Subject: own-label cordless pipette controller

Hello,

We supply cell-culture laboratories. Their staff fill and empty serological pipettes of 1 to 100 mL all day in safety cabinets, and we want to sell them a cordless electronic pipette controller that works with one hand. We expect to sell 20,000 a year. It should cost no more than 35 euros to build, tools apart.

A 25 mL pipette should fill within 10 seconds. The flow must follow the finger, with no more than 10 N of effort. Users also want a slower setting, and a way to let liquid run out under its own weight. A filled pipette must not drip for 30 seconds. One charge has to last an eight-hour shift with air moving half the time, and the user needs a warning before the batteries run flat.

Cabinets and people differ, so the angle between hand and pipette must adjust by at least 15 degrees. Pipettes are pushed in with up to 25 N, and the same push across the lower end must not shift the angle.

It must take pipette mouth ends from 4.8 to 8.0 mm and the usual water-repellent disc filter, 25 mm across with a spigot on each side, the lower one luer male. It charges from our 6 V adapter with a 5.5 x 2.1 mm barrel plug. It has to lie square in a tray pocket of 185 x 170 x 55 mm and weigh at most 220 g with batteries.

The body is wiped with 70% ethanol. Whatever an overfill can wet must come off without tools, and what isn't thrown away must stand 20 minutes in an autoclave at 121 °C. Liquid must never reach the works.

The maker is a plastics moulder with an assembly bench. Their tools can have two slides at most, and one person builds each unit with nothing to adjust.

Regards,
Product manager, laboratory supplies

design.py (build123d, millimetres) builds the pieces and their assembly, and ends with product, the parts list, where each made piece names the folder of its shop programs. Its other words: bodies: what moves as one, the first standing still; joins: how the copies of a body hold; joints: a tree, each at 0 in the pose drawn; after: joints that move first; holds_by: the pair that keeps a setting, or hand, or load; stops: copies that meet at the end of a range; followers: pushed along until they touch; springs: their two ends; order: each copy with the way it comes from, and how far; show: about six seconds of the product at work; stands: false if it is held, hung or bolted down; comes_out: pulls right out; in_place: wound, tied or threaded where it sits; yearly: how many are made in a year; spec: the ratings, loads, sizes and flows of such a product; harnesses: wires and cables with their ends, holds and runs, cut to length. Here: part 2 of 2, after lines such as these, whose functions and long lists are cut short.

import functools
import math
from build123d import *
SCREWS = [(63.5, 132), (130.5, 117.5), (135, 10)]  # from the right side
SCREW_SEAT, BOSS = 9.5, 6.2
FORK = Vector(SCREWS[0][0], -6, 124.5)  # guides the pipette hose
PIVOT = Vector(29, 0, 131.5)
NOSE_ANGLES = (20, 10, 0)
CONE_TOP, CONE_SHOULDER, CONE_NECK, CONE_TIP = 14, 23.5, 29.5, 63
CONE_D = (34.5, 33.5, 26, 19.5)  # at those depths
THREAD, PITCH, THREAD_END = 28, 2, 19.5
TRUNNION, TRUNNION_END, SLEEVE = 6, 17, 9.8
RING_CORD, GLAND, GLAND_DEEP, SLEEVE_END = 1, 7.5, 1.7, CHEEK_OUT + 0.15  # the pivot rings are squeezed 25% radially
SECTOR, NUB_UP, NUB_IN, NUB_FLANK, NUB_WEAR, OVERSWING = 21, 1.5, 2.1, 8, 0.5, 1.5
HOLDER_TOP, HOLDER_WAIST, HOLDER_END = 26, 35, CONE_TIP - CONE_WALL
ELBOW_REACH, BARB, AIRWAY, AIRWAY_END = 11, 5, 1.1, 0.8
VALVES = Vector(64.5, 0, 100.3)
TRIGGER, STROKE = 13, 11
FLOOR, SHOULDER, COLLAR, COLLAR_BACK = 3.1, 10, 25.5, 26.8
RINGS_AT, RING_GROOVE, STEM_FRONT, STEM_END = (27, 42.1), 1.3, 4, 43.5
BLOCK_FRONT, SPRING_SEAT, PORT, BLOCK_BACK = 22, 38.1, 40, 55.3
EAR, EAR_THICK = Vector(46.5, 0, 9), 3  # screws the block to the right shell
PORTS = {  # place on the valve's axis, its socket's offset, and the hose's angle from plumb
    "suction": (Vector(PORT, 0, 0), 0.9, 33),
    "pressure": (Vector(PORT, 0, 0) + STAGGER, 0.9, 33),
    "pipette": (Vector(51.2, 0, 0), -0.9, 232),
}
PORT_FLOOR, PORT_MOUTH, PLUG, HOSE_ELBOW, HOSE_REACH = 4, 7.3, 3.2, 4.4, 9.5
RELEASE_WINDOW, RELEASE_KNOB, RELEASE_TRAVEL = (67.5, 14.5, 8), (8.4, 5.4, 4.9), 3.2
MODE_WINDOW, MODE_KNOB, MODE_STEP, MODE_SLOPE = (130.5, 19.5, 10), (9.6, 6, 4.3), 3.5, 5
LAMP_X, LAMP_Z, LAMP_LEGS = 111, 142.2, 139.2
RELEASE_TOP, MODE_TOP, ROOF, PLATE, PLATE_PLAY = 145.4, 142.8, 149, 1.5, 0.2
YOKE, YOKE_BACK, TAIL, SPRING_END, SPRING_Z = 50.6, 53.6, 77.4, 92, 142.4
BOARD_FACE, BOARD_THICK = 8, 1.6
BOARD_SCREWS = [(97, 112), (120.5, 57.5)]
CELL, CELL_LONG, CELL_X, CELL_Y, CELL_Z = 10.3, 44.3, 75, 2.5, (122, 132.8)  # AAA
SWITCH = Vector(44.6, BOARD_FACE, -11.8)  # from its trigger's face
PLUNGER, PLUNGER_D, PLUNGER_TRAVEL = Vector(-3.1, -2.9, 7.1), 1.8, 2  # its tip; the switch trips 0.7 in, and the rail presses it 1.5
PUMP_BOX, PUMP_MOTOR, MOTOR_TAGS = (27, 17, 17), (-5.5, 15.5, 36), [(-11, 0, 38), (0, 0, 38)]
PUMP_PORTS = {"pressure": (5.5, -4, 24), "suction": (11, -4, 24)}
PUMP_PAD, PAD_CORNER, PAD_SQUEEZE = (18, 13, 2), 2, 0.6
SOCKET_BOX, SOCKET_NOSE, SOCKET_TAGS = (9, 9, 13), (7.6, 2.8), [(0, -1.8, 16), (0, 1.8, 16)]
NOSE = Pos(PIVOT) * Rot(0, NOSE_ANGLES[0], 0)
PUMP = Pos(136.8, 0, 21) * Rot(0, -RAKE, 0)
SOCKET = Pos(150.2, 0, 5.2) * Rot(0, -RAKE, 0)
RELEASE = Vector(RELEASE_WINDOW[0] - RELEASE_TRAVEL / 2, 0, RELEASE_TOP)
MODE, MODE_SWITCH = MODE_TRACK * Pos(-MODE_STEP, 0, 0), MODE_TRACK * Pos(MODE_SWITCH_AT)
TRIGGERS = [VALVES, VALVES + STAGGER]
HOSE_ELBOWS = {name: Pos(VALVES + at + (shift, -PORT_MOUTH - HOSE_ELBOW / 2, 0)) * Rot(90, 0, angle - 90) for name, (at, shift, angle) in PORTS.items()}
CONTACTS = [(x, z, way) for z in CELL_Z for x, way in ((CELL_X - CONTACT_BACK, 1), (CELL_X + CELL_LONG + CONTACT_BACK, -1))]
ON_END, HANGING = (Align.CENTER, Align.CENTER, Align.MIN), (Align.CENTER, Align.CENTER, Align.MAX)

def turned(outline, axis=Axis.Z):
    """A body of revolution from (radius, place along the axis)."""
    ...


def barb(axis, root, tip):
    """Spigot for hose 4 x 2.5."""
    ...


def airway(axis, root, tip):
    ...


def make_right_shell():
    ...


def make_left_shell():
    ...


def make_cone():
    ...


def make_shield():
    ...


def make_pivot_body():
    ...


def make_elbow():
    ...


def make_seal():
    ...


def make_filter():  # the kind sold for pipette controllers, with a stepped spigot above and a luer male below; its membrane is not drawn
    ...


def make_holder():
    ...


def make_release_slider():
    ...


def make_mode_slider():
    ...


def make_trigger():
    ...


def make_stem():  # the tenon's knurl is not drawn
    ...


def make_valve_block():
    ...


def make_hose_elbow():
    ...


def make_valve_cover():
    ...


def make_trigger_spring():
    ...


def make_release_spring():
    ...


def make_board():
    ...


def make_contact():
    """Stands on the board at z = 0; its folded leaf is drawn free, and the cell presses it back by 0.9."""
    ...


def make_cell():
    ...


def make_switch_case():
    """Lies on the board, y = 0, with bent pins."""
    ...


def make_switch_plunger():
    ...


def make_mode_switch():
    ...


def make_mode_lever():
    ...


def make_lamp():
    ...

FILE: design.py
def make_pump():
    mx, d, top = PUMP_MOTOR
    with BuildPart() as pump:
        Box(*PUMP_BOX, align=ON_END)
        fillet(pump.edges().filter_by(Axis.Z), 1)
        with BuildSketch(Plane.XY.offset(PUMP_BOX[2])), Locations((mx, 0)):
            Circle(d / 2)
            Rectangle(d, 12, mode=Mode.INTERSECT)
        extrude(amount=top - PUMP_BOX[2])
        with Locations((mx, 0, top)):
            Cylinder(2.5, 1.2, align=ON_END)
        with Locations(*MOTOR_TAGS):
            Box(0.3, 1.5, 2, align=HANGING)
        for x, y, tip in PUMP_PORTS.values():
            add(barb(Axis((x, y, 0), (0, 0, 1)), PUMP_BOX[2], tip))
            add(airway(Axis((x, y, 0), (0, 0, 1)), PUMP_BOX[2] - 4, tip), mode=Mode.SUBTRACT)
    return pump.part


def make_pump_pad():
    with BuildPart() as pad:
        with BuildSketch():
            RectangleRounded(*PUMP_PAD[:2], PAD_CORNER)
        extrude(amount=PUMP_PAD[2])
    return pad.part


def make_socket():  # for the 5.5 x 2.1 x 9.5 barrel plug of a 6 V adapter
    d, nose = SOCKET_NOSE
    with BuildPart() as socket:
        Box(*SOCKET_BOX, align=ON_END)
        Cylinder(d / 2, nose, align=HANGING)
        add(turned([(0, -nose), (3.1, -nose), (3.1, 9.5 - nose), (1, 9.5 - nose), (1, 1.5 - nose), (0, 1 - nose)]), mode=Mode.SUBTRACT)
        with Locations(*SOCKET_TAGS):
            Box(2, 0.3, 3, align=HANGING)
    return socket.part


def make_o_ring(bore, cord):
    with BuildPart() as o_ring:
        Torus((bore + cord) / 2, cord / 2)
    return o_ring.part


def make_screw(d, long):
    head, high = 0.95 * d, 0.83 * d
    with BuildPart() as screw:
        add(turned([(0, -long), (0.1 * d, -long), (d / 2, 0.8 * d - long), (d / 2, 0), (head, 0), (head, 0.58 * high), (0.65 * head, high), (0, high)]))
        with Locations((0, 0, high)), PolarLocations(0, 2, 0, 180):
            Box(d, 0.2 * d, high, mode=Mode.SUBTRACT)
    return screw.part


ALONG_X, ALONG_Y = Rot(0, 90, 0), Rot(-90, 0, 0)

if __name__ == "__main__":
    trigger, stem, spring, contact, cell = make_trigger(), make_stem(), make_trigger_spring(), make_contact(), make_cell()
    case, plunger, pad = make_switch_case(), make_switch_plunger(), make_pump_pad()
    vent_ring, shut_ring, pivot_ring = make_o_ring(3, 1), make_o_ring(1.5, 1), make_o_ring(TRUNNION, RING_CORD)
    shell_screw, board_screw, hose_elbow = make_screw(2.9, 19), make_screw(2.2, 6.5), make_hose_elbow()
    assembly = Compound(children=[
        Location() * make_right_shell(),  # Right shell-1
        Location() * make_left_shell(),  # Left shell-1
        *[Pos(x, SCREW_SEAT, z) * ALONG_Y * shell_screw for x, z in SCREWS],  # Shell screw
        NOSE * make_pivot_body(),  # Pivot body-1
        NOSE * make_shield(),  # Shield-1
        NOSE * make_elbow(),  # Elbow-1
        NOSE * make_seal(),  # Filter seal-1
        NOSE * make_filter(),  # Filter-1
        NOSE * make_holder(),  # Pipette holder-1
        NOSE * make_cone(),  # Nose cone-1
        *[Pos(PIVOT + (0, side * (SLEEVE_END + GLAND_DEEP - 0.6), 0)) * ALONG_Y * pivot_ring for side in (1, -1)],  # Pivot O-ring
        Pos(RELEASE) * make_release_slider(),  # Release slider-1
        Pos(TAIL + PLATE, 0, SPRING_Z) * ALONG_X * make_release_spring(),  # Release spring-1
        MODE * make_mode_slider(),  # Mode slider-1
        Pos(VALVES) * make_valve_block(),  # Valve block-1
        Pos(VALVES) * make_valve_cover(),  # Valve cover-1
        *[place * hose_elbow for place in HOSE_ELBOWS.values()],  # Hose elbow
        *[Pos(at) * trigger for at in TRIGGERS],  # Trigger
        *[Pos(at) * stem for at in TRIGGERS],  # Valve stem
        *[Pos(at + (RINGS_AT[0], 0, 0)) * ALONG_X * vent_ring for at in TRIGGERS],  # Valve O-ring
        *[Pos(at + (RINGS_AT[1], 0, 0)) * ALONG_X * shut_ring for at in TRIGGERS],  # Shut-off O-ring
        *[Pos(at + (FLOOR, 0, 0)) * ALONG_X * spring for at in TRIGGERS],  # Trigger spring
        Plane.XZ.offset(-BOARD_FACE - BOARD_THICK).location * make_board(),  # Board-1
        *[Pos(x, BOARD_FACE, z) * Rot(90, 0, 0) * board_screw for x, z in BOARD_SCREWS],  # Board screw
        Pos(VALVES + EAR + (0, BOARD_FACE - EAR_THICK, 0)) * Rot(90, 0, 0) * make_screw(2.2, 9.5),  # Valve screw-1
        *[Pos(at + SWITCH) * case for at in TRIGGERS],  # Microswitch
        *[Pos(at + SWITCH) * plunger for at in TRIGGERS],  # Microswitch plunger
        MODE_SWITCH * make_mode_switch(),  # Mode switch-1
        MODE_SWITCH * Pos(-MODE_STEP, 0, 0) * make_mode_lever(),  # Mode switch lever-1
        Pos(LAMP_X, 0, LAMP_Z) * make_lamp(),  # Low-battery LED-1
        *[Plane((x, BOARD_FACE, z), x_dir=(way, 0, 0), z_dir=(0, -1, 0)).location * contact for x, z, way in CONTACTS],  # Cell contact
        Pos(CELL_X, CELL_Y, CELL_Z[0]) * ALONG_X * cell,  # Cell-1
        Pos(CELL_X + CELL_LONG, CELL_Y, CELL_Z[1]) * Rot(0, -90, 0) * cell,  # Cell-2
        PUMP * make_pump(),  # Pump-1
        *[PUMP * Pos(0, side * PUMP_BOX[1] / 2, PUMP_BOX[2] / 2) * Rot(-90 * side, 0, 0) * pad for side in (1, -1)],  # Pump pad
        SOCKET * make_socket(),  # Charging socket-1
    ])


def spot(place, *point):
    """A point of a piece, in the product's frame."""
    return [round(v, 2) for v in (place * Pos(*point)).position]


def heading(place, *direction):
    return [round(v, 3) for v in (place * Pos(*direction)).position - place.position]


def made(name, material, finish, **more):
    return {name: {"folder": name.lower().replace(" ", "_"), "material": material, "finish": finish, **more}}


def bought(name, what, material, finish, grams):
    return {name: {"bought": what, "material": material, "finish": finish, "grams": grams}}


def put(*copies, way, travel, **more):
    return {"put": list(copies), "from": way, "travel": travel, **more}


def fitting(copy, place, tip, out):
    return {"on": copy, "by": "fitting", "at": spot(place, *Vector(tip) - Vector(out) * BARB), "out": heading(place, *out)}


def hose(port, far_end, *run):
    """From one of the valve block's elbows."""
    ends = {"valve": fitting(ELBOW_NAMES[port], HOSE_ELBOWS[port], (HOSE_REACH, 0, 0), REAR), "far": far_end}
    return {"name": f"{port.title()} hose", "after": "@pivot", "ends": ends, "runs": [["valve", *run, "far"]],
            "cables": [{"kind": "silicone hose 4x2.5", "d": 4, "from": "valve", "to": "far"}]}


def leads(name, ref, copy, place, tags, out, nets, amps, *run):
    """The red and the black lead of a unit, with a plug for its header on the board."""
    pins = {str(k + 1): spot(place, *tag) for k, tag in enumerate(tags)}
    unit = {"on": copy, "by": "lead", "at": spot(place, *(Vector(tags[0]) + tags[1]) / 2), "out": heading(place, *out), "pins": pins}
    return {"name": name, "after": "Charging socket-1", "ends": {"board": {"board": "Board-1", "ref": ref, "out": LEFT}, "unit": unit}, "runs": [["board", *run, "unit"]],
            "wires": [[net, f"board.{k}", f"unit.{k}", f"AWG26 {colour}", amps] for k, net, colour in zip(pins, nets, ("red", "black"))]}


def act(name, joint, end, grip, at, by, curve, source="worked"):
    return {"act": name, "joint": joint, "from": 0, "to": end, "grip": grip, "at": list(at), "hold": "Left shell-1", "by": by, "curve": curve, "source": source}


WHITE, RED = "#e6e8ea plastic", "#f01e10 plastic"
FRONT, REAR, LEFT, RIGHT, UP = [-1, 0, 0], [1, 0, 0], [0, -1, 0], [0, 1, 0], [0, 0, 1]
DOWN_NOSE = heading(NOSE, 0, 0, -1)
SWING = NOSE_ANGLES[0] - NOSE_ANGLES[-1]
SWING_RANGE = [-OVERSWING, SWING + OVERSWING]
CONE_THREAD = {"d": THREAD, "pitch": PITCH, "from": [0, 0, -CONE_TOP], "to": [0, 0, -THREAD_END]}
CONE_OFF = 360 * (THREAD_END - CONE_TOP) / PITCH
USUAL, GREASE = "estimated from usual values", "silicone grease"
VALVE_NAMES = {1: "fill", 2: "empty"}
ELBOW_NAMES = {port: f"Hose elbow-{k + 1}" for k, port in enumerate(PORTS)}
MICROSWITCH, SLIDE_SWITCH = "sealed subminiature microswitch with long-stroke plunger for cams, 13 x 6, 2 A, right-angle PCB", "slide switch DP3T, right angle, 3.5 mm steps, 0.5 A"

product = {
    "name": "Cordless pipette controller",
    "yearly": 20000,
    "stands": False,
    "pieces": {
        **made("Right shell", "ABS", WHITE),
        **made("Left shell", "ABS", WHITE),
        **made("Pivot body", "acetal (POM)", "white plastic", threads=[{"male": True, **CONE_THREAD}]),
        **made("Shield", "ABS", RED),
        **made("Elbow", "PP", "white plastic"),
        **made("Filter seal", "silicone", "#d8dcdc rubber"),
        **made("Pipette holder", "silicone", "#d8dcdc rubber"),
        **made("Nose cone", "PP", RED, threads=[{"male": False, **CONE_THREAD}]),
        **made("Release slider", "acetal (POM)", RED),
        **made("Release spring", "stainless steel 304", "stainless steel"),
        **made("Mode slider", "ABS", RED),
        **made("Valve block", "acetal (POM)", "white plastic"),
        **made("Valve cover", "acetal (POM)", "white plastic"),
        **made("Hose elbow", "acetal (POM)", "white plastic"),
        **made("Trigger", "PP", RED),
        **made("Valve stem", "brass C360", "brass"),
        **made("Trigger spring", "stainless steel 304", "stainless steel"),
        **made("Pump pad", "foam", "black foam"),
        **made("Board", "FR4", "green"),
        **made("Cell contact", "phosphor bronze", "nickel", flexible=True),
        "Shell screw": {"bought": "TAPPING 2.9x19"},
        "Board screw": {"bought": "TAPPING 2.2x6.5"},
        "Valve screw": {"bought": "TAPPING 2.2x9.5"},
        "Pivot O-ring": {"bought": "ORING 6x1", "material": "rubber NBR"},
        "Valve O-ring": {"bought": "ORING 3x1", "material": "rubber NBR", "lubricant": GREASE},
        "Shut-off O-ring": {"bought": "ORING 1.5x1", "material": "rubber NBR", "lubricant": GREASE},
        **bought("Filter", "hydrophobic PTFE filter for pipette controllers, 0.45 micron, housing 25 mm, two spigots", "PP", "white plastic", 2),
        **bought("Microswitch", MICROSWITCH, "pbt", "black plastic", 0.5),
        **bought("Microswitch plunger", MICROSWITCH, "pom", "black plastic", 0.1),
        **bought("Mode switch", SLIDE_SWITCH, "zinc steel", "zinc steel", 1.5),
        **bought("Mode switch lever", SLIDE_SWITCH, "pom", "black plastic", 0.1),
        **bought("Low-battery LED", "LED 3 mm red 2 mA, formed leads", "epoxy", "#8c1414 plastic", 0.2),
        **bought("Cell", "NiMH cell AAA 1.2 V 1000 mAh", "steel", "#2f7d4a paint", 13),
        **bought("Pump", "micro diaphragm air pump with motor 3 V 0.6 W, 0.5 L/min, 30 kPa, with leads", "pbt", "black plastic", 30),
        **bought("Charging socket", "DC barrel socket 5.5 x 2.1 with leads, 12 V 1 A", "pbt", "black plastic", 1.5),
    },
    "bodies": {
        "frame": ["Right shell-1", "Left shell-1"],
        "nose": ["Pivot body-1", "Shield-1", "Elbow-1", "Filter seal-1", "Filter-1", "Pipette holder-1", "Pivot O-ring-1", "Pivot O-ring-2"],
        "cone": ["Nose cone-1"],
        "release": ["Release slider-1"],
        "mode": ["Mode slider-1", "Mode switch lever-1"],  # the slider drives the lever with 0.2 of play
        **{name: [f"Trigger-{k}", f"Valve stem-{k}", f"Valve O-ring-{k}", f"Shut-off O-ring-{k}"] for k, name in VALVE_NAMES.items()},
        **{f"{name} plunger": [f"Microswitch plunger-{k}"] for k, name in VALVE_NAMES.items()},
    },
    "joins": [
        ["Left shell-1", "Right shell-1", "snap"],
        ["Shield-1", "Pivot body-1", "snap"],
        ["Elbow-1", "Pivot body-1", "press"],
        ["Filter seal-1", "Pivot body-1", "press"],
        ["Filter-1", "Filter seal-1", "press"],
        ["Pipette holder-1", "Filter-1", "press"],
        ["Valve cover-1", "Valve block-1", "weld"],
        *[[elbow, "Valve block-1", "weld"] for elbow in ELBOW_NAMES.values()],
        *[[f"Trigger-{k}", f"Valve stem-{k}", "press"] for k in VALVE_NAMES],  # on the knurled tenon
        *[[f"Pump pad-{k}", "Pump-1", "glue"] for k in (1, 2)],  # self-adhesive
        *[[part, "Board-1", "solder"] for part in ("Microswitch-1", "Microswitch-2", "Mode switch-1", "Low-battery LED-1", *(f"Cell contact-{k}" for k in range(1, 5)))],
    ],
    "joints": [
        {"name": "release", "type": "slide", "on": "frame", "moves": "release", "at": list(RELEASE), "axis": REAR, "range": [0, RELEASE_TRAVEL]},
        {"name": "swing", "type": "hinge", "on": "frame", "moves": "nose", "at": list(PIVOT), "axis": LEFT, "range": SWING_RANGE,
         "after": {"release": RELEASE_TRAVEL}, "holds_by": ["Release slider-1", "Pivot body-1"]},
        {"name": "cone", "type": "screw", "on": "nose", "moves": "cone", "at": list(PIVOT), "axis": DOWN_NOSE, "pitch": PITCH, "range": [0, CONE_OFF], "comes_out": True},
        {"name": "mode", "type": "slide", "on": "frame", "moves": "mode", "at": spot(MODE, 0, 0, 0), "axis": heading(MODE, 1, 0, 0), "range": [0, 2 * MODE_STEP],
         "holds_by": ["Mode switch lever-1", "Mode switch-1"]},
        *[{"name": name, "type": "slide", "on": "frame", "moves": name, "at": list(TRIGGERS[k - 1]), "axis": REAR, "range": [0, STROKE]} for k, name in VALVE_NAMES.items()],
        *[{"name": f"{name} switch", "type": "slide", "on": "frame", "moves": f"{name} plunger", "axis": [0, 0, -1], "range": [0, PLUNGER_TRAVEL],
           "at": list(TRIGGERS[k - 1] + SWITCH + PLUNGER)} for k, name in VALVE_NAMES.items()],
    ],
    "stops": [
        *[{"joint": "release", "at": end, "between": ["Release slider-1", other]} for end, other in ((0, "Pivot body-1"), (RELEASE_TRAVEL, "Right shell-1"))],
        *[{"joint": "swing", "at": end, "between": ["Pivot body-1", "Right shell-1"]} for end in SWING_RANGE],
        *[{"joint": "mode", "at": end, "between": ["Mode switch lever-1", "Mode switch-1"]} for end in (0, 2 * MODE_STEP)],
        *[{"joint": name, "at": 0, "between": [f"Trigger-{k}", "Right shell-1"]} for k, name in VALVE_NAMES.items()],
        *[{"joint": name, "at": STROKE, "between": [f"Valve stem-{k}", "Valve cover-1"]} for k, name in VALVE_NAMES.items()],
    ],
    "followers": [{"joint": f"{name} switch", "between": [f"Microswitch plunger-{k}", f"Trigger-{k}"], "toward": -1} for k, name in VALVE_NAMES.items()],
    "springs": [
        {"copy": "Release spring-1", "from": ["release", [TAIL + PLATE, 0, SPRING_Z]], "to": ["frame", [SPRING_END, 0, SPRING_Z]]},
        *[{"copy": f"Trigger spring-{k}", "from": [name, list(TRIGGERS[k - 1] + (FLOOR, 0, 0))], "to": ["frame", list(TRIGGERS[k - 1] + (SPRING_SEAT, 0, 0))]}
          for k, name in VALVE_NAMES.items()],
    ],
    "order": [
        {"group": "board", "steps": [
            {"put": ["Board-1"]},
            put(*(f"Cell contact-{k}" for k in range(1, 5)), way=LEFT, travel=10),
            *[put(f"Microswitch-{k}", f"Microswitch plunger-{k}", way=LEFT, travel=10) for k in VALVE_NAMES],
            put("Mode switch-1", "Mode switch lever-1", way=LEFT, travel=10),
            put("Low-battery LED-1", way=LEFT, travel=15),
            put("Mode slider-1", way=heading(MODE, *UP), travel=10)]},
        *[{"group": f"{name} stem", "steps": [
            {"put": [f"Valve stem-{k}"]},
            {"put": [f"Valve O-ring-{k}", f"Shut-off O-ring-{k}"], "in_place": "opened"},  # greased and stretched over the stem
            put(f"Trigger-{k}", way=FRONT, travel=40),
            put(f"Trigger spring-{k}", way=REAR, travel=45)]} for k, name in VALVE_NAMES.items()],
        {"group": "valves", "steps": [
            {"put": ["Valve block-1"]},
            put("Valve cover-1", way=REAR, travel=15),
            put(*ELBOW_NAMES.values(), way=LEFT, travel=10),
            *[put(f"@{name} stem", way=FRONT, travel=30) for name in VALVE_NAMES.values()]]},
        {"group": "release", "steps": [{"put": ["Release slider-1"]}, put("Release spring-1", way=REAR, travel=10)]},
        {"group": "pivot", "steps": [
            {"put": ["Pivot body-1"]},
            put("Elbow-1", way=DOWN_NOSE, travel=30),
            put("Filter seal-1", way=DOWN_NOSE, travel=20),
            put("Shield-1", way=DOWN_NOSE, travel=25),
            put("Pivot O-ring-1", way=RIGHT, travel=15),
            put("Pivot O-ring-2", way=LEFT, travel=15),
            put("@release", way=REAR, travel=12)]},  # the fitter holds it in its notches until both lie in the shell
        {"group": "pump", "steps": [{"put": ["Pump-1"]}, put("Pump pad-1", way=RIGHT, travel=5), put("Pump pad-2", way=LEFT, travel=5)]},
        {"put": ["Right shell-1"]},
        put("@board", way=LEFT, travel=30),
        put("Board screw-1", "Board screw-2", way=LEFT, travel=20),
        put("Cell-1", "Cell-2", way=LEFT, travel=20),
        put("@valves", way=LEFT, travel=30),
        put("Valve screw-1", way=LEFT, travel=30),
        put("@pump", way=LEFT, travel=25),
        put("Charging socket-1", way=LEFT, travel=20),
        put("@pivot", way=LEFT, travel=45),
        put("Left shell-1", way=LEFT, travel=35),
        put(*(f"Shell screw-{k}" for k in range(1, 4)), way=RIGHT, travel=35),
        put("Filter-1", way=DOWN_NOSE, travel=20),
        put("Pipette holder-1", way=DOWN_NOSE, travel=15),
        put("Nose cone-1", way=DOWN_NOSE, travel=55),
    ],
    "harnesses": [  # the hoses' ends are stretched over their barbs
        leads("Motor leads", "J1", "Pump-1", PUMP, MOTOR_TAGS, UP, ("MOTOR+", "MOTOR-"), 0.3, 26),
        leads("Charger leads", "J2", "Charging socket-1", SOCKET, SOCKET_TAGS, REAR, ("CHARGE", "GND"), 0.1, 46, spot(PUMP, 17, 1, 19), spot(PUMP, 17, 0, 1)),
        hose("suction", fitting("Pump-1", PUMP, PUMP_PORTS["suction"], UP), 63.5),
        hose("pressure", fitting("Pump-1", PUMP, PUMP_PORTS["pressure"], UP), 40),
        hose("pipette", fitting("Elbow-1", NOSE, (ELBOW_REACH, 0, 0), REAR) | {"after": "Filter seal-1"}, 84.5, [CELL_X + 13, -7, 113], list(FORK)),
    ],
    "show": [
        {"move": {"release": RELEASE_TRAVEL}, "seconds": 0.5},
        {"move": {"swing": SWING}, "seconds": 1},
        {"move": {"release": 0}, "seconds": 0.3},
        {"move": {"fill": STROKE}, "seconds": 1},
        {"move": {"fill": 0}, "seconds": 0.5},
        {"move": {"mode": MODE_STEP}, "seconds": 0.5},
        {"move": {"empty": STROKE}, "seconds": 1},
        {"light": True, "seconds": 0.7},
        {"move": {"empty": 0}, "seconds": 0.5},
    ],
    "spec": {
        "size": [165, 47, 147], "grams": 200, "volts": 2.4, "watts": 0.5, "run_hours": 4,  # with the pump running
        "mates": [["Pipette holder-1", "nose"], ["Filter-1", "luer male"]],
        # The sample touches only the pipette: these are what is autoclaved or, after an overfill, cleaned; the body works from 10 to 40 C
        "wetted": ["Pipette holder-1", "Nose cone-1", "Filter-1", "Filter seal-1"], "meets": ["water", "ethanol", "autoclave"], "range_c": [10, 121],
        "flows": [{"of": "air", "bar": 0.3, "in": spot(HOSE_ELBOWS[port], HOSE_REACH - 1, 0, 0), "out": spot(HOSE_ELBOWS["pipette"], HOSE_REACH - 1, 0, 0),
                   "open": {name: STROKE}, "shut": {name: 0}, "bore": 0.8} for port, name in (("suction", "fill"), ("pressure", "empty"))],
        "work": [{"drive": name, "by": "finger", "out": f"{name} switch", "travel": 1.4} for name in VALVE_NAMES.values()],
        "loads": [{"on": "Nose cone-1", "newtons": 25, "way": heading(NOSE, 0, 0, 1), "at": spot(NOSE, 7, 0, -CONE_TIP)},
                  {"on": "Nose cone-1", "newtons": 25, "way": heading(NOSE, 1, 0, 0), "at": spot(NOSE, -CONE_D[3] / 2, 0, 1 - CONE_TIP)}],
        "acts": [
            act("pull the nose release", "release", RELEASE_TRAVEL, "Release slider-1", RELEASE + (-RELEASE_KNOB[0] / 2, 0, RELEASE_KNOB[2] - 0.5), ["Release spring-1"],
                [[0, 3.4], [0.3, 3.2], [RELEASE_TRAVEL, 5.5]]),
            act("swing the nose", "swing", SWING, "Nose cone-1", spot(NOSE, 0, -CONE_D[2] / 2 + 1, -40),
                [["Pivot O-ring-1", "Right shell-1"], ["Pivot O-ring-2", "Left shell-1"], "hose"], [[0, 2.4], [2, 1.8], [SWING, 1.9]]),
            {"act": "fit a pipette", "mate": "serological pipette", "from": 0, "to": 12, "hold": "Left shell-1", "at": spot(NOSE, 0, 0, -HOLDER_END),
             "by": ["Pipette holder-1"], "curve": [[0, 0], [2.5, 1.5], [6, 3], [9, 11], [12, 20]], "source": USUAL},
            act("choose the mode", "mode", 2 * MODE_STEP, "Mode slider-1", spot(MODE, -MODE_KNOB[0] / 2, 0, MODE_KNOB[2] - 0.5), ["detent of the bought switch"],
                [[0, 0.5], [1, 3], [2.5, -1], [MODE_STEP, 0.5], [MODE_STEP + 1, 3], [MODE_STEP + 2.5, -1], [2 * MODE_STEP, 0.5]], USUAL),
            *[act(f"press the {name} trigger", name, STROKE, f"Trigger-{k}", TRIGGERS[k - 1] + (1.2, 0, 0),
                  [f"Trigger spring-{k}", [f"Valve O-ring-{k}", "Valve block-1"], [f"Shut-off O-ring-{k}", "Valve block-1"], GREASE, "plunger of the bought switch"],
                  [[0, 5], [0.9, 7.4], [1.3, 6.9], [2.6, 6.8], [7.5, 7.9], [8.5, 7.2], [STROKE, 7.8]]) for k, name in VALVE_NAMES.items()],
            {"act": "pull the pipette", "mate": "serological pipette", "from": 12, "to": 0, "hold": "Left shell-1", "at": spot(NOSE, 0, 0, -HOLDER_END),
             "by": ["Pipette holder-1"], "curve": [[12, 16], [9, 8], [6, 2.5], [2.5, 1], [0, 0]], "source": USUAL},
            act("unscrew the cone for a new filter", "cone", CONE_OFF, "Nose cone-1", spot(NOSE, 0, -CONE_D[1] / 2, -CONE_SHOULDER),
                [["Nose cone-1", "Shield-1"], ["Nose cone-1", "Pipette holder-1"]], [[0, 300], [20, 90], [90, 20], [CONE_OFF, 10]], USUAL),
            {"act": "plug in the charger", "mate": "barrel plug 5.5 x 2.1", "from": 0, "to": 9, "hold": "Left shell-1", "at": spot(SOCKET, 0, 0, 0),
             "by": ["spring of the bought socket"], "curve": [[0, 0], [3, 2], [5, 9], [9, 6]], "source": USUAL},
        ],
    },
}
